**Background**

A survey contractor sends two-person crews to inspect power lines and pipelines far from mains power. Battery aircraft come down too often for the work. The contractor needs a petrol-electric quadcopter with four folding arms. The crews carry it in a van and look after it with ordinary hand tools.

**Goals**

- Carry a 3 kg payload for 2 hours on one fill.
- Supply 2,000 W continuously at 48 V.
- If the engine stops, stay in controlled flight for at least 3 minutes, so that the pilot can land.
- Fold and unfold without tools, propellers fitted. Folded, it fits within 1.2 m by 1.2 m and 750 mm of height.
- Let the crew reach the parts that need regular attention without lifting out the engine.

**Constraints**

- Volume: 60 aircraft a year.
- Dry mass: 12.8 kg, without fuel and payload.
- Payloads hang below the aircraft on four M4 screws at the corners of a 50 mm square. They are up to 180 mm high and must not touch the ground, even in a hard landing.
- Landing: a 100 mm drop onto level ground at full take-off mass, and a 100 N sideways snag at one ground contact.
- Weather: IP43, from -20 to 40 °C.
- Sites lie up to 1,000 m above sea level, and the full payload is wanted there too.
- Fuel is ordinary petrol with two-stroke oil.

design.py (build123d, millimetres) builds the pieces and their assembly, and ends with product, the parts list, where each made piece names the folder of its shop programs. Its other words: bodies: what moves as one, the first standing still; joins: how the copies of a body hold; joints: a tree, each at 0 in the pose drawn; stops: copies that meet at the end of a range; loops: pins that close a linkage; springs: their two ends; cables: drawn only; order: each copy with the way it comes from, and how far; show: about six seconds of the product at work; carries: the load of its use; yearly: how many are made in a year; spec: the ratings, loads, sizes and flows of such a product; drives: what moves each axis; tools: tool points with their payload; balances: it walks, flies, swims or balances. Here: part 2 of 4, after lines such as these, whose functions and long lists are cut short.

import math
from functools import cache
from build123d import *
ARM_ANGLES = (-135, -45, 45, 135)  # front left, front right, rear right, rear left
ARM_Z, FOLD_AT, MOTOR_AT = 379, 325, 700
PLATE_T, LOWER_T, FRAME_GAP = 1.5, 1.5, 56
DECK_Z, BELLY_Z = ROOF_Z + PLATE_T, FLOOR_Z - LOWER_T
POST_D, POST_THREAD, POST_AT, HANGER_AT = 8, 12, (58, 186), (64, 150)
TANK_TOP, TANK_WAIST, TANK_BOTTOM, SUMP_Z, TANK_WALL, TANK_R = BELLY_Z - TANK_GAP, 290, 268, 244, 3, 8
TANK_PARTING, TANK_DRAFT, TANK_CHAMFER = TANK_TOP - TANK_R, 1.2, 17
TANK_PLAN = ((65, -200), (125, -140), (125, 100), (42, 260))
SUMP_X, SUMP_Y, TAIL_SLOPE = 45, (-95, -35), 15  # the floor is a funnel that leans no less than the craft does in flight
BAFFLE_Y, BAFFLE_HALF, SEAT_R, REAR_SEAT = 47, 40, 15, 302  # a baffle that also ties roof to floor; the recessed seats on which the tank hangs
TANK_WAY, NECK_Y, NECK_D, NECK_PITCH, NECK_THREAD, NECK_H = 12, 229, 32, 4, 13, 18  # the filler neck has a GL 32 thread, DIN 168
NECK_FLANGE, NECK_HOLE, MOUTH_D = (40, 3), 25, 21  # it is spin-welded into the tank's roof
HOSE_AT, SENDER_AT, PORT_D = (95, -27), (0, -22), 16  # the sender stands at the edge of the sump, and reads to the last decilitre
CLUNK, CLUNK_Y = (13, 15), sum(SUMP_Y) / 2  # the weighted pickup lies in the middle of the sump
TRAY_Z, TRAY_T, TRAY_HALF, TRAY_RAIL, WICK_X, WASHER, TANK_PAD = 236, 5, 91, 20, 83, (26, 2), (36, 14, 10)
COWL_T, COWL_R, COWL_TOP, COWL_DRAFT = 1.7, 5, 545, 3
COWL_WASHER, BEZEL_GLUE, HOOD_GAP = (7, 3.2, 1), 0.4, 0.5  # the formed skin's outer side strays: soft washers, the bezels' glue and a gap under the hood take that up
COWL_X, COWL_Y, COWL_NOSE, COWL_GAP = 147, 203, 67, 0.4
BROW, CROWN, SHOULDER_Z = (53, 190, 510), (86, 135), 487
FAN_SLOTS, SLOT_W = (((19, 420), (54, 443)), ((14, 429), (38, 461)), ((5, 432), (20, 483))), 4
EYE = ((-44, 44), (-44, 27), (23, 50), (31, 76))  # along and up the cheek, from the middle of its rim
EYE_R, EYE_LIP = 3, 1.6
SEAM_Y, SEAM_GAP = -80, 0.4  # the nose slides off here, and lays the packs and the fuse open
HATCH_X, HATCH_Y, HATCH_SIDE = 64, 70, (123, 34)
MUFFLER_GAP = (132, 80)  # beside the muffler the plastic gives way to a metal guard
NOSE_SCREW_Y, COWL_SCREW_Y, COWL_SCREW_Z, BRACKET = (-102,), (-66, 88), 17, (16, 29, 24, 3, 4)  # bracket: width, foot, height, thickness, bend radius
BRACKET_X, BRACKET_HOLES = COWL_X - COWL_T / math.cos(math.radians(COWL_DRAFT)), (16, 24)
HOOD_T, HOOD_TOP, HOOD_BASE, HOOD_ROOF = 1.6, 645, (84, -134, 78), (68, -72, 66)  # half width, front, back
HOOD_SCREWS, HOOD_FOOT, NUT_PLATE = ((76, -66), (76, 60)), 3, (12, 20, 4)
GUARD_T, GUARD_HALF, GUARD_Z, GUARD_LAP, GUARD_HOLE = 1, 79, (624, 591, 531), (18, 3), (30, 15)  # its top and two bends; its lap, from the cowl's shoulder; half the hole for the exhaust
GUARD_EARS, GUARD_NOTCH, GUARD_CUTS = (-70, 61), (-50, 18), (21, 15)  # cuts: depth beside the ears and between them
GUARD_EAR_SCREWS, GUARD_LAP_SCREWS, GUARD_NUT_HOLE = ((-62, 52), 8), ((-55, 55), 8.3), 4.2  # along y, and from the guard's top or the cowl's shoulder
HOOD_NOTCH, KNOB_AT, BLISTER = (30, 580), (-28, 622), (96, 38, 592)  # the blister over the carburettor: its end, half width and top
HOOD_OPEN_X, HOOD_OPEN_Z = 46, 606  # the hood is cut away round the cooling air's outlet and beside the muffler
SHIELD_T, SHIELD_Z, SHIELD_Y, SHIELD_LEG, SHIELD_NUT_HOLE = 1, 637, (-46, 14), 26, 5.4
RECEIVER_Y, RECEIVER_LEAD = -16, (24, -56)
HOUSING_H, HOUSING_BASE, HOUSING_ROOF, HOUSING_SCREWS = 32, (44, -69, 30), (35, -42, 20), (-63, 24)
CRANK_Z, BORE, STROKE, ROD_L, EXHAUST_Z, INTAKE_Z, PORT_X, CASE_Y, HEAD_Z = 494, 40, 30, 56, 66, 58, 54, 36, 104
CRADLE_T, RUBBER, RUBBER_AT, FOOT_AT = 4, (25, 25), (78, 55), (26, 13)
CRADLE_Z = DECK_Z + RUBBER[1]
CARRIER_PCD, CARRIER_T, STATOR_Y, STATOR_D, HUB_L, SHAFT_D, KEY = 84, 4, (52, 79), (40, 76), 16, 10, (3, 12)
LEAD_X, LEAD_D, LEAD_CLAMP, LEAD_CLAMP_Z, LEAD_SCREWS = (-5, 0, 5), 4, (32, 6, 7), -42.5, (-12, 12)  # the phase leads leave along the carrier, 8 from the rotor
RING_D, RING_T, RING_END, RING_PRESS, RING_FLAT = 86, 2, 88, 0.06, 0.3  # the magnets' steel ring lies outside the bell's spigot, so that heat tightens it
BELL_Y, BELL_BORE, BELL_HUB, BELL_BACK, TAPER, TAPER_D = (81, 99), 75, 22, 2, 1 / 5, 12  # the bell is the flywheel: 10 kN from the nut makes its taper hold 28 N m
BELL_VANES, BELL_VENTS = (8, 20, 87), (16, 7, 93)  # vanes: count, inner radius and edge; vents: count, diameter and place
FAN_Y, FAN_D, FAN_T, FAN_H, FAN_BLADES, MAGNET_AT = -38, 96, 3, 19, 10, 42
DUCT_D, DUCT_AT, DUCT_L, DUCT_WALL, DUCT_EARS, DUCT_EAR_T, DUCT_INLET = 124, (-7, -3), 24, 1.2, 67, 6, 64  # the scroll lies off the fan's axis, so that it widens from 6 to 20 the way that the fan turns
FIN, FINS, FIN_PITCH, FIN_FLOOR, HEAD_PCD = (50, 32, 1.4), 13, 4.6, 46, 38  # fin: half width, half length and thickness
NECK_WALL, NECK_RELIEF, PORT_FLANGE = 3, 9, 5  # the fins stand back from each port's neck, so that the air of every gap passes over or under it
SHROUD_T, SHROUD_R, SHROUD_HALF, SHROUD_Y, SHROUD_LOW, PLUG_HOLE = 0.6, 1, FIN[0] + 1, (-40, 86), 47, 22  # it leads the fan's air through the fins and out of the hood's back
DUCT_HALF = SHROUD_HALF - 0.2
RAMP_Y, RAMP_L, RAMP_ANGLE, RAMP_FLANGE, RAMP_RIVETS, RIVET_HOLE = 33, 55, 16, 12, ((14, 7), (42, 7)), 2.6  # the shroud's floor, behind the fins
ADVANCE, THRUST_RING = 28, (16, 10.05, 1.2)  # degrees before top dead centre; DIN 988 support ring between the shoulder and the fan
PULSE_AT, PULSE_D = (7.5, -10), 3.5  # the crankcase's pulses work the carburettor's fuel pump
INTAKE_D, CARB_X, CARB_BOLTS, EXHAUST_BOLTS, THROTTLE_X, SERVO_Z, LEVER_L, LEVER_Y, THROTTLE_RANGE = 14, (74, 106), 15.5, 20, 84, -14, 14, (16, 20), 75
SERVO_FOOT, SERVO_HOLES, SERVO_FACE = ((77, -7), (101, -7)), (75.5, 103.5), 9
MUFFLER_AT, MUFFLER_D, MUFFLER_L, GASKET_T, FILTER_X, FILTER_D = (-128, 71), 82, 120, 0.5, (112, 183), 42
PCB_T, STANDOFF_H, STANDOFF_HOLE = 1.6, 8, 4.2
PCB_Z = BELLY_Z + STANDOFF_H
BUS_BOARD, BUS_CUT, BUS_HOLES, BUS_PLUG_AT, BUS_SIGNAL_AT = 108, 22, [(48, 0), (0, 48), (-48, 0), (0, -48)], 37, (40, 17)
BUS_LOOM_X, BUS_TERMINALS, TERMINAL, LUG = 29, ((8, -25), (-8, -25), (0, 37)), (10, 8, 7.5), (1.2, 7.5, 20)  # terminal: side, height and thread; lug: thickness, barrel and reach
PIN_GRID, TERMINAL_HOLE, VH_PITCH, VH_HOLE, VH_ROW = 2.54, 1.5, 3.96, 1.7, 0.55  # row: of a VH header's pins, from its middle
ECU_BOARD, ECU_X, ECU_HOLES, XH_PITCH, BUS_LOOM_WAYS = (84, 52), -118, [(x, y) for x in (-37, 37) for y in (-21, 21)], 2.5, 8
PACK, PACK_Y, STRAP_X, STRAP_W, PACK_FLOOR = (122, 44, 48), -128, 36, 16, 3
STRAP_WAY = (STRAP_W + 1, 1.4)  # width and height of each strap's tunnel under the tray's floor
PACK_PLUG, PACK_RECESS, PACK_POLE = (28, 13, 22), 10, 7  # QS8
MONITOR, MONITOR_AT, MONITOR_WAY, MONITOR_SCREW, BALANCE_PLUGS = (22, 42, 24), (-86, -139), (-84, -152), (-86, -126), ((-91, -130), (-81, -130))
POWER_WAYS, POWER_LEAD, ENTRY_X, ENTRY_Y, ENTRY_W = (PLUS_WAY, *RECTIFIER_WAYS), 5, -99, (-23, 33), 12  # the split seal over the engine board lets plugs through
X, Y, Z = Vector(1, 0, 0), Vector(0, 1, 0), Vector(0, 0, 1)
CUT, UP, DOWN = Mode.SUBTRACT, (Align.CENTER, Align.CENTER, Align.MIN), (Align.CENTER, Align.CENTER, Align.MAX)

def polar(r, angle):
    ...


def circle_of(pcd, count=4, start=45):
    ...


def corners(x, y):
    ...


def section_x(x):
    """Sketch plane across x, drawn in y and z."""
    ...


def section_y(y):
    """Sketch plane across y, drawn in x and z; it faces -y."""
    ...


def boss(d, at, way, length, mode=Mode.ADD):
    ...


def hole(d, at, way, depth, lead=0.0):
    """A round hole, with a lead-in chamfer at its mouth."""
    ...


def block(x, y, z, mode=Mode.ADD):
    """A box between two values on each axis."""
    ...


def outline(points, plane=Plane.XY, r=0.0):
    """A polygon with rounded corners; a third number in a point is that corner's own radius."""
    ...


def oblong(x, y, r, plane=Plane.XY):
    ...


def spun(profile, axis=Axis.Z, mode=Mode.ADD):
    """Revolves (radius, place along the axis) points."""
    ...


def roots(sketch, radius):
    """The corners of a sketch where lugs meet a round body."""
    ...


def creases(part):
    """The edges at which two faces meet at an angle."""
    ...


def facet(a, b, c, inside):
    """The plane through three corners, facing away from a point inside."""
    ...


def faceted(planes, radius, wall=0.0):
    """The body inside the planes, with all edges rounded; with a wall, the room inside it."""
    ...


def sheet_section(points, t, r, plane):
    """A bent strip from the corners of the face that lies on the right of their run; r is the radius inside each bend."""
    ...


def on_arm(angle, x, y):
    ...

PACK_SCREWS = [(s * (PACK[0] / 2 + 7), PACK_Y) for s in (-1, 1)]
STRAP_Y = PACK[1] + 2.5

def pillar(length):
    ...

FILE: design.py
# ---------------------------------------------------------------- tank and payload tray
def basin(plan, levels):
    """The roof, and facets round a plan that is symmetric in x; levels are (height, inset) from the bottom up."""
    ring, inside = [*plan, *((-x, y) for x, y in plan[::-1])], (0, 0, (levels[0][0] + levels[-1][0]) / 2)
    planes = [Plane((0, 0, levels[-1][0]))]
    for a, b in zip(ring, ring[1:] + ring[:1]):
        inward = Vector(a[1] - b[1], b[0] - a[0]).normalized()
        for (z0, in0), (z1, in1) in zip(levels, levels[1:]):
            planes.append(facet(Vector(*a, z0) + inward * in0, Vector(*b, z0) + inward * in0, Vector(*a, z1) + inward * in1, inside))
    return planes


def funnel():
    """The four slopes from the chamfer's lower edge, and from the tail, down to the sump."""
    (front, back), inside = SUMP_Y, (0, 0, TANK_WAIST)
    nose, side = TANK_PLAN[0][1] + TANK_CHAMFER, TANK_PLAN[1][0] - TANK_CHAMFER
    run, rise = polar(1, TAIL_SLOPE)
    three = [((0, front, SUMP_Z), (1, front, SUMP_Z), (0, nose, TANK_BOTTOM)), ((0, back, SUMP_Z), (1, back, SUMP_Z), (0, back + run, SUMP_Z + rise))]
    three += [((s * SUMP_X, 0, SUMP_Z), (s * SUMP_X, 1, SUMP_Z), (s * side, 0, TANK_BOTTOM)) for s in (-1, 1)]
    return [Plane((0, 0, SUMP_Z), z_dir=-Z), *(facet(*points, inside) for points in three)]


@cache
def tank_body(wall):
    """The tank's outside, or with a wall the room inside it, before its ports are cut."""
    walls = basin(TANK_PLAN, ((TANK_BOTTOM, TANK_CHAMFER), (TANK_WAIST, TANK_DRAFT), (TANK_TOP, 0)))
    way, top, low, flare = TANK_WAY / 2 + wall, TANK_TOP - wall, SUMP_Z - 1, TANK_WAY / 2 + 5.5
    mouth = [(way, TANK_PARTING), (way + 0.3, top, 4 - wall), (flare, top), (flare, TANK_TOP + 1), (0, TANK_TOP + 1)]
    with BuildPart() as body:
        add(faceted(walls + funnel(), TANK_R, wall))
        for x, y in corners(*HANGER_AT):  # ways for the hangers, which tie floor and roof together
            seat = (TANK_BOTTOM if y < 0 else REAR_SEAT) + wall
            recess = [(0, low), (SEAT_R + wall + (seat - low) / 30, low), (SEAT_R + wall, seat, 1.5 + wall), (way + 1, seat, 4 - wall)]
            spun(recess + mouth, Axis((x, y, 0), Z), CUT)
        half = [(0, low), (way + 2, low), *mouth]
        for s in (-1, 1):
            spun(half, Axis((s * BAFFLE_HALF, BAFFLE_Y, 0), Z), CUT)
        across = half[1:-1] + [(-y, *rest) for y, *rest in half[-2:0:-1]]
        extrude(outline(across, Plane((0, BAFFLE_Y, 0), Y, X)), BAFFLE_HALF, both=True, mode=CUT)
        fillet(creases(body.part), 2 * TANK_WALL - wall)
    return body.part


def make_tank():
    with BuildPart() as part:
        add(tank_body(0))
        add(tank_body(TANK_WALL), mode=CUT)
        hole(NECK_HOLE, (0, NECK_Y, TANK_TOP), -Z, 2 * TANK_WALL)
        for x, y in (HOSE_AT, SENDER_AT):
            hole(PORT_D, (x, y, TANK_TOP), -Z, 2 * TANK_WALL)
    return part.part


def make_filler_neck():
    (flange, t), r, mouth, pilot = NECK_FLANGE, NECK_D / 2, MOUTH_D / 2, NECK_HOLE / 2 - 0.1
    with BuildPart() as part:
        spun([(mouth, -TANK_WALL), (pilot - 0.5, -TANK_WALL), (pilot, 0.5 - TANK_WALL), (pilot, 0), (flange / 2, 0), (flange / 2, t), (r, t), (r, NECK_H), (r - 3, NECK_H), (r - 3, 2 * t), (mouth, t)])
    return part.part


def make_tank_cap():
    """Its two-way breather lets air in at 5 mbar and vapour out at 20 mbar, behind the frame; a ball shuts it when the craft lies on its back."""
    r = NECK_D / 2
    with BuildPart() as part:
        spun([(0.6, 0), (r, 0), (r, 1 - NECK_THREAD), (r + 3, 1 - NECK_THREAD), (r + 3, 3), (r + 2, 4), (5, 4), (5, 11), (0.6, 11)])
        with Locations((0, 0, 3)):
            with PolarLocations(r + 3, 12):
                Cylinder(1.2, NECK_THREAD + 2, align=DOWN)
    return part.part


PORT_SEAL = [(11, 4), (11, 0), (PORT_D / 2 + 0.65, 0), (PORT_D / 2 + 0.65, -TANK_WALL - 0.2), (PORT_D / 2 + 1.4, -TANK_WALL - 0.2), (PORT_D / 2 - 0.5, -8)]  # squeezed in the port, with a bead under the wall


def make_tank_grommet():
    """The hose passes through it in one length, and is gripped."""
    with BuildPart() as part:
        spun([(3, 4), *PORT_SEAL, (3, -8)])
    return part.part


def make_fuel_pickup():
    r, h = CLUNK[0] / 2, CLUNK[1] / 2
    with BuildPart() as part:
        spun([(1.2, -h), (3.5, -h), (r, 3 - h), (r, h - 1), (r - 1, h), (1.2, h)], Axis.Y)
    return part.part


def make_level_sender():
    depth = TANK_TOP - SUMP_Z - TANK_WALL - 8
    with BuildPart() as part:
        spun([(0, 5), (10, 5), *PORT_SEAL, (4, -8), (4, -depth), (0, -depth)])
    return part.part


HANGER_L = BELLY_Z - TANK_BOTTOM


def make_hanger():
    return pillar(HANGER_L)


def ring(outer, inner, height):
    with BuildPart() as part:
        Cylinder(outer / 2, height, align=UP)
        Hole(inner / 2)
    return part.part


def make_tank_pad():
    """Closed-cell polyethylene foam, which bears spilt petrol."""
    return ring(*TANK_PAD)


def make_tank_washer():
    return ring(WASHER[0], 4.5, WASHER[1])


STOOL_H, STOOL_D, STOOL_BORE = REAR_SEAT - TANK_BOTTOM, 10.5, POST_D + 0.2


def make_tank_stool():
    """A deep washer over a rear hanger, which reaches up to the tank's raised floor"""
    flange, t = WASHER
    with BuildPart() as part:
        spun([(0, -t), (STOOL_D / 2, -t), (STOOL_D / 2, STOOL_H - t), (flange / 2, STOOL_H - t), (flange / 2, STOOL_H), (0, STOOL_H)])
        hole(STOOL_BORE, (0, 0, STOOL_H), -Z, STOOL_H, 0.4)
        Hole(2.25)
    return part.part


SPACER_L = TANK_BOTTOM - WASHER[1] - TRAY_Z - TRAY_T


def make_tray_spacer():
    return ring(POST_D, 4.5, SPACER_L)


def make_payload_tray():
    x, y, h = *HANGER_AT, TRAY_RAIL / 2
    half = [(TRAY_HALF, -y - h, 4), (TRAY_HALF, 4 - y, 4), (x + h, 26 - y, 10), (x + h, y - 26, 10), (TRAY_HALF, y - 4, 4), (TRAY_HALF, y + h, 4)]
    with BuildPart() as part:
        extrude(outline(half + [(-a, -b, r) for a, b, r in half]), TRAY_T)
        for span in ((h - y, -45), (45, y - h)):
            extrude(oblong((h - x, x - h), span, 8), TRAY_T, mode=CUT)
        with Locations(*corners(x, y), *corners(x, 30), *corners(25, 25)):  # hangers, and a payload's M4 patterns
            Hole(2.25)
        with Locations(*corners(WICK_X, y + 2)):
            Hole(2.05)
        Hole(18)
    return part.part


def make_static_wick():
    with BuildPart() as part:
        spun([(0, TRAY_T + 2), (2, TRAY_T + 2), (2, 0), (3, 0), (3, -3), (0, -4)])
        boss(2.4, (0, 0, -2), X - Z, 31)
    return part.part


# ---------------------------------------------------------------- cowl and hood
COWL_INSIDE, SHOULDER_X = (0, 0, DECK_Z + 40), COWL_X - (SHOULDER_Z - DECK_Z) * math.tan(math.radians(COWL_DRAFT))


@cache
def cowl_facets(sx=1, sy=-1):
    """The named facets of one quarter of the cowl."""
    at = lambda x, y, z: Vector(sx * x, sy * y, z)
    nose, corner = at(COWL_NOSE, COWL_Y, DECK_Z), at(COWL_X, COWL_Y + COWL_NOSE - COWL_X, DECK_Z)
    brow, crown = at(*BROW), at(*CROWN, COWL_TOP)
    cheek = facet(nose, corner, brow, COWL_INSIDE)
    shoulder = at(SHOULDER_X, 0, SHOULDER_Z)
    shoulder += Y * (nose - shoulder).dot(cheek.z_dir) / cheek.z_dir.Y
    three = {"front": (nose, nose + X, brow), "bonnet": (brow, brow + X, crown), "brow": (brow, crown, shoulder), "shoulder": (crown, crown + Y, shoulder), "side": (corner, corner + Y, shoulder)}
    along = (corner - nose).normalized()
    return {name: facet(*points, COWL_INSIDE) for name, points in three.items()} | {"cheek": Plane((nose + corner) / 2, along * -(sx * sy), cheek.z_dir)}


@cache
def cowl_body(wall, skirt=0.0):
    planes = [Plane((0, 0, COWL_TOP)), Plane((0, 0, DECK_Z - 40), z_dir=-Z)]
    for sx, sy in corners(1, 1):
        names = ["cheek", "brow"] + ["front", "bonnet"] * (sx > 0) + ["side", "shoulder"] * (sy > 0)
        planes += [cowl_facets(sx, sy)[name] for name in names]
    with BuildPart() as body:
        add(faceted(planes, COWL_R, wall))
        split(bisect_by=Plane.XY.offset(DECK_Z + COWL_GAP - skirt))
    return body.part


def eye(hand, grow=0.0, plane=Plane.XY):
    with BuildSketch(plane) as sketch:
        add(outline([(hand * x, y) for x, y in EYE], r=EYE_R))
        if grow:
            offset(amount=grow)
    return sketch.sketch


def cowl_face(sy):
    front = cowl_facets(1, sy)["front"]
    return Plane((0, sy * COWL_Y, DECK_Z), X * -sy, front.z_dir)


def fan_slots():
    with BuildSketch() as slots:
        for (x0, z0), (x1, z1) in FAN_SLOTS:
            for s in (-1, 1):
                SlotCenterPoint((s * (x0 + x1) / 2, (z0 + z1) / 2 - DECK_Z), (s * x1, z1 - DECK_Z), SLOT_W)
    return slots.sketch


def hatch():
    front = SEAM_Y - 20
    with BuildSketch() as opening:
        add(oblong((-MUFFLER_GAP[0], HATCH_X), (front, HATCH_Y), 8))
        add(oblong((-MUFFLER_GAP[0], -HATCH_X), (front, MUFFLER_GAP[1]), 8))
        add(oblong((0, HATCH_SIDE[0]), (-HATCH_SIDE[1], HATCH_SIDE[1]), 8))
    return opening.sketch


def cowl_screws(places):
    """Seat and outward direction of the screws in the sides of the cowl or the nose."""
    lean = Vector(*polar(1, COWL_DRAFT))
    x, z = BRACKET_X - COWL_SCREW_Z * lean.Y + COWL_T * lean.X, DECK_Z + COWL_SCREW_Z * lean.X + COWL_T * lean.Y
    return [(Vector(s * x, y, z), Vector(s * lean.X, 0, lean.Y)) for y in places for s in (-1, 1)]


def on_shoulder(up, y=0.0, wall=0.0):
    """A point of the cowl's left shoulder, and its outward direction."""
    slope = Vector(SHOULDER_X - CROWN[0], 0, COWL_TOP - SHOULDER_Z).normalized()
    way = slope.cross(Y)
    return Vector(-SHOULDER_X, y, SHOULDER_Z) + slope * up - way * wall, way


def cowl_shell(sy):
    """The shell behind the seam, or before it, with its air slots and screw holes."""
    with BuildPart() as part:
        add(cowl_body(0))
        add(cowl_body(COWL_T, 1), mode=CUT)
        split(bisect_by=Plane((0, SEAM_Y + sy * SEAM_GAP / 2, 0), z_dir=Y * sy))
        extrude(cowl_face(sy) * fan_slots(), 4, both=True, mode=CUT)
        for at, way in cowl_screws(COWL_SCREW_Y if sy > 0 else NOSE_SCREW_Y):
            hole(3.4, at + way, -way, 5)
    return part.part


def make_cowl():
    with BuildPart() as part:
        add(cowl_shell(1))
        extrude(Pos(0, 0, SHOULDER_Z) * hatch(), COWL_TOP, mode=CUT)
        for x, y in HOOD_SCREWS:
            hole(3.4, (x, y, COWL_TOP), -Z, 4)
        for at, way in lap_seats():
            hole(3.4, at + way, -way, 4)
    return part.part


def make_nose():
    with BuildPart() as part:
        add(cowl_shell(-1))
        for s in (-1, 1):
            extrude(eye(s, 0, cowl_facets(s, -1)["cheek"]), 4, both=True, mode=CUT)
    return part.part


def eye_bezel(hand):
    with BuildPart() as part:
        extrude(eye(hand, EYE_LIP), 1)
        extrude(eye(hand, -0.2), -7)
        extrude(eye(hand, -1.2), 8, both=True, mode=CUT)
    return part.part


def make_right_eye_bezel():
    return eye_bezel(1)


def make_left_eye_bezel():
    with BuildPart() as part:
        add(eye_bezel(1))
        mirror(about=Plane.YZ, mode=Mode.REPLACE)
    return part.part


def make_cowl_washer():
    return ring(*COWL_WASHER)


def bracket_corners():
    """The outer face of the upright leans like the cowl's side, and passes through the origin."""
    return [(-BRACKET[1], 0), (0, 0), polar(BRACKET[2], 90 + COWL_DRAFT)]


def make_cowl_bracket():
    width, _, _, t, r = BRACKET
    lean = Vector(*polar(1, COWL_DRAFT))
    with BuildPart() as part:
        extrude(sheet_section(bracket_corners(), t, r, Plane.XZ), width / 2, both=True)
        hole(3, (-COWL_SCREW_Z * lean.Y, 0, COWL_SCREW_Z * lean.X), (-lean.X, 0, -lean.Y), t)
        for x in BRACKET_HOLES:
            hole(3, (-x, 0, 0), Z, t)
    return part.part


HOOD_LEAN = math.degrees(math.atan2(HOOD_BASE[0] - HOOD_ROOF[0], HOOD_TOP - COWL_TOP))


def hood_side(z, wall=0.0):
    return HOOD_BASE[0] - (z - COWL_TOP) * math.tan(math.radians(HOOD_LEAN)) - wall / math.cos(math.radians(HOOD_LEAN))


def hood_body(wall, skirt=0.0):
    (x0, f0, b0), (x1, f1, b1), low, high = HOOD_BASE, HOOD_ROOF, COWL_TOP, HOOD_TOP
    planes = [Plane((0, 0, high)), Plane((0, 0, low - 30), z_dir=-Z), facet((0, b0, low), (1, b0, low), (0, b1, high), (0, 0, low))]
    for s in (-1, 1):
        planes.append(facet((s * x0, 0, low), (s * x0, 1, low), (s * x1, 0, high), (0, 0, low)))
        planes.append(facet((0, f0, low), (s * x0, f0 + 6, low), (0, f1, high), (0, 0, low)))
    end, half, top = BLISTER
    inside = (end - 20, 0, low)
    blister = [planes[1], Plane((end - 46, 0, 0), z_dir=-X), facet((end, 0, low), (end, 1, low), (end - 4, 0, top), inside), facet((end - 20, 0, top), (end - 20, 1, top), (end, 0, top - 4), inside)]
    blister += [facet((0, s * (half + 2), low), (1, s * (half + 2), low), (0, s * half, top), inside) for s in (-1, 1)]
    with BuildPart() as body:
        add(faceted(planes, 6, wall))
        add(faceted(blister, 5, wall))
        split(bisect_by=Plane.XY.offset(low - skirt))
    return body.part


def knob_seats(wall=0.0):
    """Points on the hood's two sides, with their outward directions."""
    lean = Vector(*polar(1, HOOD_LEAN))
    ways = [Vector(s * lean.X, 0, lean.Y) for s in (-1, 1)]
    return [(Vector(s * hood_side(KNOB_AT[1]), *KNOB_AT) - way * wall, way) for s, way in zip((-1, 1), ways)]


def lap_seats(wall=0.0):
    """Where the cowl is screwed to the muffler guard, with the outward direction."""
    return [on_shoulder(GUARD_LAP_SCREWS[1], y, wall) for y in GUARD_LAP_SCREWS[0]]


def guard_top():
    """The guard's upper leg, which lies inside the hood's left side: x runs along y, and y down from its edge."""
    return Plane((-hood_side(GUARD_Z[0], HOOD_T), 0, GUARD_Z[0]), Y, knob_seats()[0][1])


def ear_screw_seats(wall=0.0):
    """Where the hood is screwed to the muffler guard, with the outward direction."""
    return [(guard_top().from_local_coords((y, GUARD_EAR_SCREWS[1], HOOD_T - wall)), guard_top().z_dir) for y in GUARD_EAR_SCREWS[0]]


def hood_pockets(wall, floor):
    """Grooves in the hood's right side, down which a key reaches its screws."""
    r = 3.6 + wall
    with BuildSketch(Plane.XY.offset(floor)) as pockets:
        for x, y in HOOD_SCREWS:
            add(oblong((x - r, x + 25), (y - r, y + r), r - 0.2))
    return pockets.sketch


def make_hood():
    half, top = HOOD_NOTCH
    with BuildPart() as room:
        add(hood_body(HOOD_T, 1))
        extrude(hood_pockets(HOOD_T, COWL_TOP - 1), 110, mode=CUT)
        for y in HOUSING_SCREWS:
            boss(9, (0, y, HOOD_TOP), -Z, 6.5, CUT)
    with BuildPart() as part:
        add(hood_body(0))
        add(room.part, mode=CUT)
        extrude(oblong((-half, half), (COWL_TOP - 20, top), 8, section_x(0)), BLISTER[0] + 1, mode=CUT)
        extrude(oblong((SEAM_Y, 120), (COWL_TOP - 20, HOOD_OPEN_Z), 8, section_x(-HOOD_OPEN_X)), -HOOD_BASE[0], mode=CUT)
        extrude(oblong((-HOOD_BASE[0], SHROUD_HALF + 5), (COWL_TOP - 20, HOOD_OPEN_Z), 8, section_y(HOOD_ROOF[2] - 6)), -25, mode=CUT)
        block((-BLISTER[0], BLISTER[0]), (HOOD_BASE[1] - 1, SEAM_Y), (COWL_TOP, COWL_TOP + HOOD_GAP), CUT)
        extrude(hood_pockets(0, COWL_TOP + HOOD_FOOT), 110, mode=CUT)
        for x, y in HOOD_SCREWS:
            hole(3.4, (x, y, COWL_TOP), Z, HOOD_FOOT)
        for y in HOUSING_SCREWS:
            hole(4, (0, y, HOOD_TOP), -Z, 6.5)
        hole(5, (*RECEIVER_LEAD, HOOD_TOP), -Z, 3)  # the satellite receiver's lead
        for at, way in knob_seats():
            hole(4.5, at + way, -way, 4)
        for at, way in ear_screw_seats():
            hole(3.4, at + way, -way, 4)
    return part.part


def make_nut_plate():
    x, y, t = NUT_PLATE
    with BuildPart() as part:
        extrude(oblong((-x / 2, x / 2), (-y / 2, y / 2), 2), t)
        Hole(1.5)
    return part.part


def guard_corners():
    top, bend, knee = GUARD_Z
    x, lap = -hood_side(bend, HOOD_T), [on_shoulder(up, 0, COWL_T)[0] for up in GUARD_LAP]
    return [(-hood_side(top, HOOD_T), top), (x, bend), (x, knee), *((p.X, p.Z) for p in lap)]


def guard_cuts():
    """What is cut from the guard's upper edge, beside and between its ears: a span in y and a depth for each."""
    beside, between = GUARD_CUTS
    return [((-GUARD_HALF - 10, GUARD_EARS[0]), beside), (GUARD_NOTCH, between), ((GUARD_EARS[1], GUARD_HALF + 10), beside)]


def make_muffler_guard():
    """Bright sheet, 12 from the can, which is the wall of cowl and hood there, throws the heat back and carries the hood's left side."""
    (half, height), z = GUARD_HOLE, CRANK_Z + EXHAUST_Z
    with BuildPart() as part:
        extrude(sheet_section(guard_corners(), GUARD_T, GUARD_T, section_y(GUARD_HALF)), 2 * GUARD_HALF)
        for span, depth in guard_cuts():
            extrude(oblong(span, (-10, depth), 3, guard_top()), 3, both=True, mode=CUT)
        extrude(oblong((-half, half), (z - height, z + height), 6, section_x(0)), -HOOD_BASE[0], mode=CUT)
        for at, way in ear_screw_seats() + lap_seats():
            hole(GUARD_NUT_HOLE, at, -way, 4)
    return part.part


def shield_corners():
    lean = Vector(*polar(SHIELD_LEG, HOOD_LEAN))
    x = hood_side(SHIELD_Z, HOOD_T)
    return [(x + lean.Y, SHIELD_Z - lean.X), (x, SHIELD_Z), (-x, SHIELD_Z), (-x - lean.Y, SHIELD_Z - lean.X)]


def make_heat_shield():
    """Keeps the cylinder's heat and the ignition's noise from the satellite receiver"""
    with BuildPart() as part:
        extrude(sheet_section(shield_corners(), SHIELD_T, SHIELD_T, section_y(SHIELD_Y[1])), SHIELD_Y[1] - SHIELD_Y[0])
        for at, way in knob_seats():
            hole(SHIELD_NUT_HOLE, at, -way, 4)
    return part.part


def make_hood_knob():
    with BuildPart() as part:
        spun([(0, -6), (1.5, -6), (2, -5.5), (2, 0), (8, 0), (8.5, 0.5), (8.5, 3), (5, 8), (0, 8)])
    return part.part


def housing_body(wall):
    (x0, f0, b0), (x1, f1, b1), h = HOUSING_BASE, HOUSING_ROOF, HOUSING_H
    three = [((0, f0, 0), (1, f0, 0), (0, f1, h)), ((0, b0, 0), (1, b0, 0), (0, b1, h))] + [((s * x0, 0, 0), (s * x0, 1, 0), (s * x1, 0, h)) for s in (-1, 1)]
    with BuildPart() as body:
        add(faceted([Plane((0, 0, h)), Plane((0, 0, -20), z_dir=-Z), *(facet(*p, (0, 0, 0)) for p in three)], 3.5, wall))
        split(bisect_by=Plane.XY.offset(-bool(wall)))
    return body.part


def make_top_housing():
    slope = Vector(0, HOUSING_ROOF[1] - HOUSING_BASE[1], HOUSING_H)
    with BuildPart() as room:
        add(housing_body(2))
        for y in HOUSING_SCREWS:
            extrude(oblong((-5.5, 5.5), sorted((y - math.copysign(5.5, y), y + math.copysign(20, y))), 5, Plane.XY.offset(-1)), HOUSING_H, mode=CUT)
    with BuildPart() as part:
        add(housing_body(0))
        add(room.part, mode=CUT)
        extrude(oblong((-29, 29), (3, slope.length - 7), 3, Plane((0, HOUSING_BASE[1], 0), X, X.cross(slope))), -0.7, mode=CUT)
        for y in HOUSING_SCREWS:
            hole(3.4, (0, y, 0), Z, 3)
            extrude(oblong((-3.6, 3.6), sorted((y - math.copysign(3.6, y), y + math.copysign(20, y))), 3.4, Plane.XY.offset(3)), HOUSING_H, mode=CUT)
    return part.part


def make_satellite_receiver():
    with BuildPart() as part:
        spun([(0, 0), (25, 0), (25, 11), (21, 15), (0, 15)])
    return part.part


# ---------------------------------------------------------------- generating set
FOOT_Z = CRADLE_Z + CRADLE_T - CRANK_Z
PIN_Z = STROKE / 2 + ROD_L
LEVER = Vector(polar(LEVER_L, -THROTTLE_RANGE / 2)[0], 0, polar(LEVER_L, -THROTTLE_RANGE / 2)[1])
DUCT_SCREWS = [tuple(Vector(DUCT_AT) + Vector(polar(DUCT_EARS, a)))[:2] for a in (0, 155, 222, 312)]
PORT_BLOCKS = ((-1, 26, EXHAUST_Z + 11), (1, 12, INTAKE_Z + 21))  # side, half width and top of the exhaust's and the intake's flange


def scroll(inset):
    """The outline of the fan's housing, with its outlet up to the cylinder's head."""
    with BuildSketch() as sketch:
        with Locations(DUCT_AT):
            Circle(DUCT_D / 2 - inset)
        half = DUCT_HALF - inset
        add(outline([(-half, 0), (half, 0), (half, HEAD_Z - inset), (-half, HEAD_Z - inset)]))
        fillet(sketch.vertices().group_by(Axis.Y)[-1], 8 - inset)
        fillet([v for v in sketch.vertices() if abs(abs(v.X) - half) < 1e-4 and 0 < v.Y < DUCT_D / 2], 6.2 + inset)
    return sketch.sketch


def make_engine_block():
    """Crankcase halves and finned cylinder of a 38 cc two-stroke."""
    (half, length, t), barrel, neck = FIN, BORE / 2 + 3.5, INTAKE_D / 2 + NECK_WALL
    exhaust = [(-12 - NECK_WALL, 12 + NECK_WALL), (EXHAUST_Z - 6 - NECK_WALL, EXHAUST_Z + 6 + NECK_WALL)]
    with BuildPart() as fins:
        for k in range(FINS):
            extrude(oblong((-half, half), (-length, length), 10, Plane.XY.offset(HEAD_Z - t - FIN_PITCH * k)), t)
        for way, (y, z) in ((-1, exhaust), (1, [(-neck, neck), (INTAKE_Z - neck, INTAKE_Z + neck)])):
            block((0, way * PORT_X), (y[0] - NECK_RELIEF, y[1] + NECK_RELIEF), (max(z[0] - NECK_RELIEF, FIN_FLOOR + FIN_PITCH), z[1] + NECK_RELIEF), CUT)
    with BuildPart() as part:
        spun([(0, -CASE_Y), (20, -CASE_Y), (20, -24), (33, -18), (33, 18), (20, 24), (20, CASE_Y - 7), (33, CASE_Y - 7), (33, CASE_Y), (14.97, CASE_Y), (14.97, CASE_Y + 3), (0, CASE_Y + 3)], Axis.Y)
        with BuildSketch(section_y(-CASE_Y)):  # back plate of the fan
            add(scroll(0))
            add(oblong((-PORT_X, PORT_X), (FIN_FLOOR, HEAD_Z), 0), mode=CUT)
            for at in DUCT_SCREWS:
                SlotCenterPoint(Vector(at) * 0.9, at, 11)
        extrude(amount=-2)
        boss(14, (MAGNET_AT, -CASE_Y, 0), Y, 3)
        for x, z in DUCT_SCREWS:
            boss(11, (x, -CASE_Y, z), Y, 8)
        boss(2 * barrel, (0, 0, 20), Z, HEAD_Z - 20)
        add(fins.part)
        block((0, -PORT_X), *exhaust)
        boss(2 * neck, (0, 0, INTAKE_Z), X, PORT_X)
        boss(PULSE_D + 4, (0, PULSE_AT[0], INTAKE_Z + PULSE_AT[1]), X, PORT_X)
        for (way, wide, top), middle in zip(PORT_BLOCKS, (EXHAUST_Z, INTAKE_Z)):
            block((way * (PORT_X - PORT_FLANGE), way * PORT_X), (-wide, wide), (min(2 * middle - top, FIN_FLOOR + 1), top))
        for at, way, d, depth in PORT_THREADS:
            boss(9, at, way, depth + 1)
        with BuildSketch(section_y(CASE_Y)):  # lugs for the generator
            with PolarLocations(CARRIER_PCD / 2 - 7, 4, 45):
                SlotCenterToCenter(14, 10)
        extrude(amount=7)
        for s in (-1, 1):
            block((s * FOOT_AT[0] - 5, s * FOOT_AT[0] + 5), (-18, 18), (FOOT_Z, -10))
        boss(56, (0, -14, 0), Y, 28, CUT)
        hole(28, (0, -23, 0), Y, 46)
        hole(12.4, (0, -50, 0), Y, 100)
        hole(BORE, (0, 0, 18), Z, PIN_Z + 1)
        hole(26, (0, 0, PIN_Z), Z, 24)
        hole(10, (0, 0, HEAD_Z), -Z, 12)
        block((-PORT_X, 0), (-12, 12), (EXHAUST_Z - 6, EXHAUST_Z + 6), CUT)
        hole(INTAKE_D, (PORT_X, 0, INTAKE_Z), -X, PORT_X)
        hole(PULSE_D, (PORT_X, PULSE_AT[0], INTAKE_Z + PULSE_AT[1]), -X, PORT_X)
        hole(8, (MAGNET_AT, -CASE_Y, 0), Y, 3)
        for at, way, d, depth in ENGINE_THREADS:
            hole(d, at, way, depth)
    return part.part


ENGINE_THREADS = [((x, y, FOOT_Z), Z, 5, 12) for x, y in corners(*FOOT_AT)] + [((x, CASE_Y, z), -Y, 4, 7) for x, z in circle_of(CARRIER_PCD)] + [((x, -CASE_Y, z), Y, 4, 8) for x, z in DUCT_SCREWS]
PORT_THREADS = [((-PORT_X, s * EXHAUST_BOLTS, EXHAUST_Z), X, 5, 12) for s in (-1, 1)] + [((PORT_X, 0, INTAKE_Z + s * CARB_BOLTS), -X, 5, 12) for s in (-1, 1)]
ENGINE_THREADS += PORT_THREADS + [((x, y, HEAD_Z), -Z, 4, 9) for x, y in circle_of(HEAD_PCD)]


def make_main_bearing():
    """6001, 12 x 28 x 8."""
    with BuildPart() as part:
        spun([(6.02, 0), (8.5, 0), (8.5, 0.5), (12, 0.5), (12, 0), (14, 0), (14, 8), (12, 8), (12, 7.5), (8.5, 7.5), (8.5, 8), (6.02, 8)], Axis.Y)
    return part.part


SHAFT_ENDS = ((FAN_Y - HUB_L, -1), (BELL_Y[1], 1))  # the face of the hub under each nut, and the way outward
KEY_IN = 2 + KEY[1] / 2  # of a key's middle, from that face
MAGNETS = circle_of(2 * MAGNET_AT, 2, -ADVANCE)  # the first trips the sensor; the second, turned over, balances it


def taper_radius(y):
    return (TAPER_D - (y - BELL_Y[0]) * TAPER) / 2


def make_crankshaft():
    step, r = FAN_Y + THRUST_RING[2], SHAFT_D / 2 - 0.01
    seats = ([(6, step), (r, step), (r, FAN_Y - HUB_L + 1)], [(taper_radius(y), y) for y in (BELL_Y[0], BELL_Y[1] - 1)])
    with BuildPart() as part:
        for (face, s), seat in zip(SHAFT_ENDS, seats):
            spun([(0, 5 * s), (23, 5 * s), (23, 13 * s), (8, 13 * s), (8, 14.9 * s), (6, 14.9 * s), *seat, (4, face - s), (4, face + 13 * s), (0, face + 13 * s)], Axis.Y)
            block((-KEY[0] / 2, KEY[0] / 2), [face - s * KEY_IN + end * KEY[1] / 2 for end in (-1, 1)], (SHAFT_D / 2 - 1.8, SHAFT_D), CUT)
        boss(11, (0, -5, STROKE / 2), Y, 10)
    return part.part


def make_connecting_rod():
    with BuildPart() as part:
        extrude(outline([(-5, 0), (5, 0), (3.5, ROD_L), (-3.5, ROD_L)], Plane.XZ), 2.5, both=True)
        for z, outer, inner in ((0, 19, 11.06), (ROD_L, 15, 9.06)):
            boss(outer, (0, -4.9, z), Y, 9.8)
            hole(inner, (0, -5, z), Y, 10)
    return part.part


def make_piston():
    r = BORE / 2 - 0.04
    with BuildPart() as part:
        spun([(0, 18), (r, 18), (r, 15), (r - 1, 15), (r - 1, 14), (r, 14), (r, -14), (r - 1.5, -14), (r - 2.5, 13), (0, 13)])
        for s in (-1, 1):
            boss(14, (0, 5.2 * s, 0), Y * s, 12)
        boss(9, (0, -15, 0), Y, 30)
    return part.part


def make_spark_plug():
    with BuildPart() as part:
        spun([(0, -9), (5, -9), (5, 0), (7, 0), (7, 3), (4.5, 3), (4.5, 21), (0, 21)])
        with BuildSketch(Plane.XY.offset(3)):
            RegularPolygon(7, 6, major_radius=False)
        extrude(amount=6)
    return part.part


def make_plug_cap():
    with BuildPart() as part:
        spun([(4.35, 10), (8, 10), (8, 28), (7, 29), (0, 29), (0, 21), (4.35, 21)])
        boss(9, (0, 5, 23), Y, 14)
    return part.part

def make_cradle():
    x, y = RUBBER_AT
    with BuildPart() as part:
        with BuildSketch() as plan:
            Rectangle(2 * x, 46)
            with Locations((-x, 0), (x, 0)):
                SlotCenterToCenter(2 * y, 20, rotation=90)
            fillet([v for v in plan.vertices() if abs(abs(v.Y) - 23) < 1e-4], 10)
            add(oblong((x, 108), (-14, 8), 5))
            for span in ((-62, -37), (-15, 15), (37, 62)):
                add(oblong(span, (-12, 12), 6), mode=CUT)
            with Locations(*corners(x, y), *corners(*FOOT_AT)):
                Circle(2.75, mode=CUT)
            with Locations(*SERVO_FOOT):
                Circle(1.5, mode=CUT)
        extrude(amount=CRADLE_T)
    return part.part


def make_isolator():
    with BuildPart() as part:
        r, h = RUBBER[0] / 2, RUBBER[1]
        spun([(0, 0), (r, 0), (r, 3), (r - 2.5, h / 2), (r, h - 3), (r, h), (0, h)])
        hole(5, (0, 0, 0), Z, 8)
        hole(5, (0, 0, h), -Z, 8)
    return part.part


STATOR_SEAT, FLANGE_Y = STATOR_D[0] / 2 + 0.035, CASE_Y + CARRIER_T  # a press fit that stays tight in frost, where the carrier shrinks more than the stator
CARRIER_OUTSIDE = [(STATOR_SEAT - 0.5, STATOR_Y[1]), (STATOR_SEAT, STATOR_Y[1] - 0.5), (STATOR_SEAT, STATOR_Y[0]), (22, STATOR_Y[0]), (22, FLANGE_Y)]
CARRIER_INSIDE = [(17, STATOR_Y[1]), (17, FLANGE_Y + 3), (15, FLANGE_Y + 1), (15, CASE_Y + 0.4), (15.4, CASE_Y)]


def make_stator_carrier():
    """The ears reach out past the stator, so that the pair is pressed together on the bench and screwed on afterwards."""
    width, _, height = LEAD_CLAMP
    with BuildPart() as part:
        with BuildSketch(section_y(FLANGE_Y)) as flange:
            Circle(33)
            with PolarLocations(CARRIER_PCD / 2 - 10, 4, 45):
                SlotCenterToCenter(20, 10)
            add(oblong((-width / 2, width / 2), (LEAD_CLAMP_Z - height / 2, 0), 2))
            fillet([v for v in roots(flange, 33) if v.Y > 0 or abs(v.X) > 23], 2.7)
            offset(amount=2.2)
            offset(amount=-2.2)
            Circle(20, mode=CUT)
        extrude(amount=CARRIER_T)
        spun([*CARRIER_OUTSIDE, (22, CASE_Y), *CARRIER_INSIDE[::-1]], Axis.Y)
        for x, z in circle_of(CARRIER_PCD):
            hole(4.5, (x, CASE_Y, z), Y, CARRIER_T)
        for x in LEAD_SCREWS:
            hole(3, (x, CASE_Y, LEAD_CLAMP_Z), Y, CARRIER_T)
    return part.part


LEAD_OUT_Z, LEAD_GROOVE = -35, LEAD_D - 0.2  # the groove's depth squeezes the lead's sleeve


def make_lead_clamp():
    width, t, height = LEAD_CLAMP
    with BuildPart() as part:
        block((-width / 2, width / 2), (0, t), (-height / 2, height / 2))
        for x in LEAD_X:
            block((x - LEAD_D / 2, x + LEAD_D / 2), (0, LEAD_GROOVE), (-height, height), CUT)
        for x in LEAD_SCREWS:
            hole(3.4, (x, 0, 0), Y, t)
    return part.part


def make_generator_stator():
    (near, far), (bore, outer) = STATOR_Y, STATOR_D
    with BuildPart() as part:
        spun([(bore / 2, near), (26, near), (26, far), (bore / 2, far)], Axis.Y)
        with Locations(section_y((near + far) / 2)):
            with PolarLocations(30.5, 18, 10):
                Box(11, 7.6, far - near + 10)
            with PolarLocations(outer / 2 - 1.5, 18, 10):
                Box(2.2, 10.5, far - near)
        block((LEAD_X[0] - 3, LEAD_X[-1] + 3), (FLANGE_Y + 0.1, near - 4), (LEAD_OUT_Z, -27))  # where the leads come out of the winding
    return part.part


RING_BORE = RING_D - 2 * RING_T
RING_SCREWS = [(Vector(x, (BELL_Y[0] + RING_END) / 2, z), Vector(x, 0, z).normalized()) for x, z in circle_of(RING_D - 2 * RING_FLAT, 4, 0)]  # seat and outward direction


def make_generator_magnets():
    (near, far), r = STATOR_Y, RING_BORE / 2
    with BuildPart() as part:
        spun([(r, near), (RING_D / 2, near), (RING_D / 2, RING_END), (r, RING_END)], Axis.Y)
        with Locations(section_y((near + far) / 2)):
            with PolarLocations(r - 1.03, 20):
                Box(2.8, 9.5, far - near - 1)
        for at, way in RING_SCREWS:
            hole(6.4, at, way, 1)
            hole(3.2, at, -way, RING_T + 1)
    return part.part


KEYWAY = SHAFT_D / 2 + 1.4  # DIN 6885


def keyway(span):
    block((-KEY[0] / 2, KEY[0] / 2), span, (0, KEYWAY), CUT)


SPIGOT_R = (RING_BORE + RING_PRESS) / 2
BELL_FRONT = [(SPIGOT_R - 0.4, BELL_Y[0]), (SPIGOT_R, BELL_Y[0] + 1), (SPIGOT_R, RING_END), (RING_D / 2, RING_END)]
BELL_REAR = [(RING_BORE / 2 - 0.5, BELL_Y[1]), (RING_BORE / 2, BELL_Y[1] - 0.5), (RING_BORE / 2, RING_END + 1.2), (RING_D / 2, RING_END + 1.2)]
BELL_HOLES = [(Vector(x, BELL_VENTS[2], z), Vector(x, 0, z).normalized()) for x, z in circle_of(RING_BORE, BELL_VENTS[0], 180 / BELL_VENTS[0])]


def make_generator_bell():
    """Its vanes draw air between the stator's coils and throw it out at the rim."""
    (mouth, back), (count, root, edge), r = BELL_Y, BELL_VANES, BELL_BORE / 2
    with BuildPart() as part:
        spun([(taper_radius(mouth), mouth), *BELL_FRONT, *BELL_REAR[::-1], (taper_radius(back), back)], Axis.Y)
        spun([(BELL_HUB / 2, mouth), (r, mouth), (r, edge), (BELL_HUB / 2, edge)], Axis.Y, CUT)
        with BuildSketch(section_y(back - BELL_BACK)) as room:
            Circle(r)
            Circle(BELL_HUB / 2, mode=CUT)
            with PolarLocations(root + 10, count):
                SlotOverall(20, 2, mode=CUT)
            fillet([v for v in room.vertices() if abs(math.hypot(v.X, v.Y) - r) < 1e-4], 3.2)
        extrude(amount=back - BELL_BACK - edge, mode=CUT)
        keyway(BELL_Y)
        for at, way in BELL_HOLES:
            hole(BELL_VENTS[1], at + way, -way, RING_BORE / 2 - r + 2.5)
        for at, way in RING_SCREWS:
            hole(3, at, -way, RING_D / 2 - r + 1)
    return part.part


def make_fan():
    with BuildPart() as part:
        boss(FAN_D, (0, FAN_Y, 0), -Y, FAN_T)
        boss(20, (0, FAN_Y, 0), -Y, HUB_L)
        with BuildSketch(section_y(FAN_Y)):
            with PolarLocations(FAN_D / 2 - 13, FAN_BLADES):
                SlotOverall(24, 2)
        extrude(amount=FAN_H)
        hole(SHAFT_D, (0, FAN_Y, 0), -Y, HUB_L, 0.4)
        keyway((FAN_Y - HUB_L, FAN_Y))
        for x, z in MAGNETS:
            hole(4.1, (x, FAN_Y, z), -Y, 2)
    return part.part


def make_fan_duct():
    with BuildPart() as part:
        extrude(section_y(-CASE_Y) * scroll(0), DUCT_L)
        with BuildSketch(section_y(-CASE_Y)) as flange:
            add(scroll(0))
            with Locations(*DUCT_SCREWS):
                Circle(5.5)
            fillet([v for v in flange.vertices() if any(math.dist((v.X, v.Y), at) < 6 and math.dist((v.X, v.Y), DUCT_AT) < DUCT_D / 2 + 0.01 for at in DUCT_SCREWS)], 6.2)
        extrude(amount=DUCT_EAR_T)
        extrude(section_y(-CASE_Y) * scroll(DUCT_WALL), DUCT_L - DUCT_WALL, mode=CUT)
        hole(DUCT_INLET, (0, -CASE_Y, 0), -Y, DUCT_L)
        for x, z in DUCT_SCREWS:
            hole(4.5, (x, -CASE_Y, z), -Y, DUCT_EAR_T)
    return part.part


RAMP = Location((0, RAMP_Y, SHROUD_LOW + 0.5), (RAMP_ANGLE, 0, 0))
RIVETS = [(RAMP * Pos(0, y, z)).position for y, z in RAMP_RIVETS]


def shroud_corners():
    x, top = SHROUD_HALF + SHROUD_T, HEAD_Z + SHROUD_T
    return [(x, SHROUD_LOW), (x, top), (-x, top), (-x, SHROUD_LOW)]


def shroud_cuts(half, top):
    """What is cut from one side of the shroud, in y and z: under the floor, and round a port's flange."""
    low, end, run = SHROUD_LOW - 5, SHROUD_Y[1] + 5, SHROUD_Y[1] + 5 - RAMP_Y
    slope = [(RAMP_Y, low), (end, low), (end, SHROUD_LOW + run * math.tan(math.radians(RAMP_ANGLE))), (RAMP_Y, SHROUD_LOW)]
    return slope, [(-half - 0.5, low), (half + 0.5, low), (half + 0.5, top + 0.5), (-half - 0.5, top + 0.5)]


def make_cylinder_shroud():
    with BuildPart() as part:
        extrude(sheet_section(shroud_corners(), SHROUD_T, SHROUD_R, section_y(SHROUD_Y[1])), SHROUD_Y[1] - SHROUD_Y[0])
        for way, half, top in PORT_BLOCKS:
            for points in shroud_cuts(half, top):
                extrude(outline(points, section_x(0)), PORT_X, X * way, mode=CUT)
            for at in RIVETS:
                hole(RIVET_HOLE, at, X * way, PORT_X)
        hole(PLUG_HOLE, (0, 0, HEAD_Z), Z, SHROUD_T)
        for x, y in circle_of(HEAD_PCD):
            hole(4.5, (x, y, HEAD_Z), Z, SHROUD_T)
    return part.part


def ramp_corners():
    return [(-SHROUD_HALF, RAMP_FLANGE), (-SHROUD_HALF, 0), (SHROUD_HALF, 0), (SHROUD_HALF, RAMP_FLANGE)]


def make_shroud_floor():
    with BuildPart() as part:
        extrude(sheet_section(ramp_corners(), SHROUD_T, SHROUD_R, section_y(RAMP_L)), RAMP_L)
        for y, z in RAMP_RIVETS:
            hole(RIVET_HOLE, (-PORT_X, y, z), X, 2 * PORT_X)
    return part.part


def make_head_sensor():
    with BuildPart() as part:
        with BuildSketch():
            RegularPolygon(3.5, 6, major_radius=False)
        extrude(amount=4)
        spun([(0, -7), (2, -7), (2, 10), (0, 10)])
    return part.part


def make_speed_sensor():
    with BuildPart() as part:
        spun([(0, 0), (4, 0), (4, 3), (5.5, 3), (5.5, 6), (3, 12), (0, 12)], Axis.Y)
    return part.part


def intake_holes(start, length, bolt):
    hole(INTAKE_D, (start, 0, 0), X, length)
    for s in (-1, 1):
        hole(bolt, (start, 0, s * CARB_BOLTS), X, length)


GASKET_SQUEEZE = 0.1
SPACER_X = (PORT_X + GASKET_T - GASKET_SQUEEZE, CARB_X[0] - GASKET_T + GASKET_SQUEEZE)


def intake_flange(start, end):
    with BuildPart() as part:
        extrude(oblong((-12, 12), (-22, 22), 8, section_x(start)), end - start)
        intake_holes(start, end - start, 5.5)
        hole(PULSE_D, (start, *PULSE_AT), X, end - start)
    return part.part


def make_heat_spacer():
    return intake_flange(*SPACER_X)


def make_intake_gasket():
    return intake_flange(0, GASKET_T)


def make_carburettor():
    near, far = CARB_X
    with BuildPart() as part:
        extrude(oblong((-15, 15), (-21, 21), 4, section_x(near)), far - near)
        boss(26, (far - 14, -15, 0), -Y, 5)  # diaphragm cover
        boss(19, (far, 0, 0), X, 14)
        boss(4, (near + 5, -14, -16), -Y, 9)  # fuel barb
        intake_holes(near, far - near + 14, 5.4)
        hole(PULSE_D, (near, *PULSE_AT), X, 6)
        hole(4.06, (THROTTLE_X, -12, 0), Y, 27)
    return part.part


def lever():
    boss(8, (0, LEVER_Y[0], 0), Y, LEVER_Y[1] - LEVER_Y[0])
    with BuildSketch(section_y(LEVER_Y[1])) as arm:
        SlotCenterPoint((LEVER.X / 2, LEVER.Z / 2), (LEVER.X, LEVER.Z), 5.5)
    extrude(arm.sketch, LEVER_Y[1] - LEVER_Y[0])
    hole(2, LEVER + Y * LEVER_Y[1], -Y, LEVER_Y[1] - LEVER_Y[0])


def make_throttle_valve():
    with BuildPart() as part:
        lever()
        boss(4, (0, -11.9, 0), Y, LEVER_Y[1] + 10)
        boss(13.6, (-0.4, 0, 0), X, 0.8)
    return part.part


def make_servo():
    with BuildPart() as part:
        block((THROTTLE_X - 6, THROTTLE_X + 17), (-12, LEVER_Y[0] - 1), (-6, 6))
        block((SERVO_HOLES[0] - 2.5, SERVO_HOLES[1] + 2.5), (SERVO_FACE, SERVO_FACE + 1.5), (-6, 6))
        hole(4.06, (THROTTLE_X, LEVER_Y[0] - 1, 0), -Y, 8)
        for x in SERVO_HOLES:
            hole(2.2, (x, SERVO_FACE, 0), Y, 1.5)
    return part.part


def make_servo_horn():
    with BuildPart() as part:
        lever()
        boss(4, (0, LEVER_Y[0], 0), -Y, 8.9)
    return part.part


SERVO_BRACKET = ((70, 109), -13, SERVO_Z + 11, 2)  # span in x, end of the foot, top, thickness
SERVO_WINDOW = ((THROTTLE_X - 6.2, THROTTLE_X + 17.2), 12.4)  # span in x, height
LINK_LENGTH, LINK_T, LINK_HOLE, LINK_SHOULDER = INTAKE_Z - SERVO_Z, 1.5, 3.1, 1.7


def servo_bracket_corners():
    return [(SERVO_BRACKET[1], FOOT_Z), (SERVO_FACE, FOOT_Z), (SERVO_FACE, SERVO_BRACKET[2])]


def make_servo_bracket():
    (span, _, _, t), (window, height) = SERVO_BRACKET, SERVO_WINDOW
    with BuildPart() as part:
        extrude(sheet_section(servo_bracket_corners(), t, t, section_x(span[0])), span[1] - span[0])
        block(window, (0, SERVO_FACE), (SERVO_Z - height / 2, SERVO_Z + height / 2), CUT)
        for x in SERVO_HOLES:
            hole(2, (x, SERVO_FACE, SERVO_Z), -Y, t)
        for x, y in SERVO_FOOT:
            hole(3.4, (x, y, FOOT_Z), Z, t)
    return part.part


def make_throttle_link():
    with BuildPart() as part:
        with BuildSketch():
            SlotCenterPoint((0, LINK_LENGTH / 2), (0, LINK_LENGTH), 7)
        extrude(amount=LINK_T)
        with Locations((0, 0), (0, LINK_LENGTH)):
            Hole(LINK_HOLE / 2)
    return part.part


def make_air_filter():
    (neck, end), r = FILTER_X, FILTER_D / 2
    with BuildPart() as part:
        spun([(9.45, neck), (12, neck), (12, neck + 5), (r - 2, neck + 12), (r, neck + 18), (r, end - 2), (r - 2, end), (0, end), (0, end - 6), (9.45, end - 6)], Axis.X)
        spun([(11, neck + 0.5), (13.5, neck + 0.5), (13.5, neck + 6), (11, neck + 6)], Axis.X)  # band clamp, with its worm and screw head
        boss(7, (neck + 3.5, -14.5, -7), Z, 14)
        boss(5.5, (neck + 3.5, -14.5, 7), Z, 4)
    return part.part


def exhaust_flange(x):
    with BuildSketch(section_x(x)) as flange:
        RectangleRounded(52, 22, 6)
        RectangleRounded(24, 12, 2, mode=CUT)
        with Locations((-EXHAUST_BOLTS, 0), (EXHAUST_BOLTS, 0)):
            Circle(2.75, mode=CUT)
    return flange.sketch


def make_exhaust_gasket():
    with BuildPart() as part:
        extrude(exhaust_flange(0), -GASKET_T)
    return part.part


def make_muffler():
    """A welded can with one baffle; a key reaches its two bolts through tubes. The origin is on the exhaust port's axis."""
    (x, z), r, h, face = (MUFFLER_AT[0], MUFFLER_AT[1] - EXHAUST_Z), MUFFLER_D / 2, MUFFLER_L / 2, -PORT_X - GASKET_T
    axis, stub = Axis((x, 0, z), Y), (x - r + 6, -40, z + 6)
    with BuildPart() as part:
        spun([(0, -h - 5), (10, -h - 5), (13, -h - 2), (r - 4, 5 - h), (r, 10 - h), (r, h - 10), (r - 4, h - 5), (0, h)], axis)
        extrude(exhaust_flange(face), -5)
        block((face - 5, x), (-13, 13), (-7, 7))
        boss(19, stub, -X, 41)
        spun([(r - 1, -34), (r + 1, -34), (r + 1, -28), (r - 1, -28)], axis)  # band and its clamping lug
        boss(8, (x - 38, -31, z + 23), (0.66, 0, 0.75), 28)
        spun([(0, -h - 1), (13, -h - 1), (r - 4.5, 6 - h), (r - 1, 10.5 - h), (r - 1, -29), (8, -29), (8, -28), (r - 1, -28), (r - 1, h - 10.5), (r - 4.5, h - 6), (0, h - 1)], axis, CUT)
        block((face, x), (-12, 12), (-6, 6), CUT)
        hole(17, stub, -X, 41)
        for s in (-1, 1):
            boss(12, (x - r + 0.6, s * EXHAUST_BOLTS, 0), X, MUFFLER_D - 1.2)
            hole(10.4, (x - r - 1, s * EXHAUST_BOLTS, 0), X, MUFFLER_D + 2)
    return part.part


# ---------------------------------------------------------------- electrics
def bus_outline():
    h, c = BUS_BOARD / 2, BUS_BOARD / 2 - BUS_CUT
    return [(c, -h), (h, -c), (h, c), (c, h), (-c, h), (-h, c), (-h, -c), (-c, -h)]


def board(points, holes):
    with BuildPart() as part:
        extrude(outline(points), PCB_T)
        with Locations(*holes):
            Hole(1.6)
    return part.part


POLE_AT = 3.6  # of an XT60, from its middle


def make_bus_board():
    with BuildPart() as part:
        add(board(bus_outline(), BUS_HOLES))
        with Locations(*[on_arm(a, BUS_PLUG_AT, s * POLE_AT) for a in ARM_ANGLES for s in (-1, 1)]):
            Hole(2.25)
        with Locations(*BUS_TERMINALS), GridLocations(PIN_GRID, PIN_GRID, 4, 4):
            Hole(TERMINAL_HOLE / 2)
        with Locations((-BUS_LOOM_X - VH_ROW, 0)), GridLocations(0, VH_PITCH, 1, 5):
            Hole(VH_HOLE / 2)
    return part.part


def ecu_outline():
    x, y = ECU_BOARD[0] / 2, ECU_BOARD[1] / 2
    return [(-x, -y), (x, -y), (x, y), (-x, y)]


def make_engine_board():
    return board(ecu_outline(), ECU_HOLES)


PLUG_Z = ARM_Z - PCB_Z - PCB_T


def xt60(grow, z):
    """The keyed outline of an XT60, whose poles lie along y: minus at the chamfered end, plus at the square one."""
    x, y = 4 + grow, 7.8 + grow
    return outline([(x, y), (-x, y), (-x, 2.5 - y), (2.5 - x, -y), (x - 2.5, -y), (x, 2.5 - y)], Plane.XY.offset(z))


def make_power_socket():
    with BuildPart() as part:
        extrude(xt60(0, 0), 13)
        extrude(xt60(-0.9, 6), 7, mode=CUT)
        for s in (-1, 1):
            boss(4.3, (0, s * POLE_AT, 0), -Z, 3)
    return part.part


def make_power_plug():
    with BuildPart() as part:
        extrude(xt60(-0.885, 6), 7)
        extrude(oblong((-4, 6), (-8, 8), 2, Plane.XY.offset(13)), PLUG_Z - 9)
    return part.part


def make_bus_terminal():
    side, height, depth = TERMINAL
    with BuildPart() as part:
        Box(side, side, height, align=UP)
        hole(5, (0, 0, height), -Z, depth)
        with GridLocations(PIN_GRID, PIN_GRID, 4, 4):
            Box(1, 1, 3, align=DOWN)
    return part.part


def make_cable_lug():
    t, barrel, reach = LUG
    with BuildPart() as part:
        Cylinder(5, t, align=UP)
        block((0, reach - 10), (-3, 3), (0, t))
        boss(barrel, (reach - 12, 0, barrel / 2), X, 12)
        Hole(2.65)
    return part.part


def make_terminal_boot():
    """Pushed down over terminal, screw and lug, which stretch it by 3 %."""
    (side, height, _), (_, barrel, reach), wall = TERMINAL, LUG, 1
    with BuildPart() as part:
        for grow, mode in ((wall, Mode.ADD), (-0.15, CUT)):
            half, wide = side / 2 + grow, barrel / 2 + 0.1 + grow
            block((-half, half), (-half, half), (0.5 - height, barrel + 0.1 + grow), mode)
            block((0, reach + 1), (-wide, wide), (-0.5 if mode == Mode.ADD else -height, barrel + 0.1 + grow), mode)
    return part.part


def make_signal_connector(ways):
    """An XH header with its plug."""
    with BuildPart() as part:
        Box(XH_PITCH * ways + 2.4, 5.8, 7, align=UP)
        Box(XH_PITCH * ways + 0.6, 4.2, 10, align=UP)
    return part.part


def make_regulator_connector():
    """A five-way VH header with its latching plug: the only loom that carries 48 V, and the only VH."""
    with BuildPart() as part:
        Box(19.7, 8.5, 3.2, align=UP)
        Box(19.7, 7.6, 16.5, align=UP)
    return part.part


def make_balance_connector():
    """A sealed eight-way JWPF header with its plug."""
    with BuildPart() as part:
        extrude(oblong((-7, 7), (-4.4, 4.4), 2), 12)
        extrude(oblong((-6, 6), (-3.5, 3.5), 2), 18)
    return part.part


def make_arm_connector():
    """A three-way PH header with its plug."""
    with BuildPart() as part:
        Box(7.9, 4.5, 6, align=UP)
        Box(6.6, 3.4, 8, align=UP)
    return part.part


def make_pack_tray():
    """The straps hold the packs to the tray, and two screws hold the tray to the deck, which stays closed."""
    x, y, (width, height) = PACK[0] / 2 + 0.3, PACK[1] + 0.3, STRAP_WAY
    with BuildPart() as part:
        extrude(oblong((-x - 1.6, x + 1.6), (-y - 1.6, y + 1.6), 2), 12)
        for sx, sy in PACK_SCREWS:
            boss(11, (sx, sy - PACK_Y, 0), Z, 7)
        block((-x, x), (-y, y), (PACK_FLOOR, 12), CUT)
        for sx, sy in PACK_SCREWS:
            hole(4, (sx, sy - PACK_Y, 0), Z, 7)
        for span in ((-54, -24), (-15, 15), (24, 54)):
            extrude(oblong(span, (-32, 32), 6), PACK_FLOOR, mode=CUT)
        with Locations((-STRAP_X, 0), (STRAP_X, 0)):
            Box(width, 2 * STRAP_Y, height, align=UP, mode=CUT)
    return part.part


def pack_plug_outline(play):
    x, y = PACK_PLUG[0] / 2 + play, PACK_PLUG[1] / 2 + play
    return outline([(-x, -y), (x - 4, -y), (x, 4 - y), (x, y - 4), (x - 4, y), (-x, y)], Plane.XY.offset(PACK[2] - PACK_RECESS))


def make_pack():
    with BuildPart() as part:
        Box(*PACK, align=UP)
        fillet(part.edges().filter_by(Axis.X), 3)
        extrude(pack_plug_outline(0), PACK_RECESS, mode=CUT)
    return part.part


def make_pack_plug():
    with BuildPart() as part:
        extrude(pack_plug_outline(0.015), PACK_PLUG[2])
    return part.part


def make_pack_monitor():
    """Two like channels, isolated from each other and from the bus, each balance one pack and read its thermistor, so either pack may go on either header.
    The minus lead runs through its current sensor, whose sleeve lines the hole in the deck."""
    way, fixing = (Vector(at) - Vector(MONITOR_AT) for at in (MONITOR_WAY, MONITOR_SCREW))
    with BuildPart() as part:
        add(case(*MONITOR))
        boss(9, way, -Z, PLATE_T + 2)
        hole(POWER_LEAD + 0.2, way + Z * MONITOR[2], -Z, MONITOR[2] + PLATE_T + 2)
        hole(3, fixing, Z, 8)
    return part.part
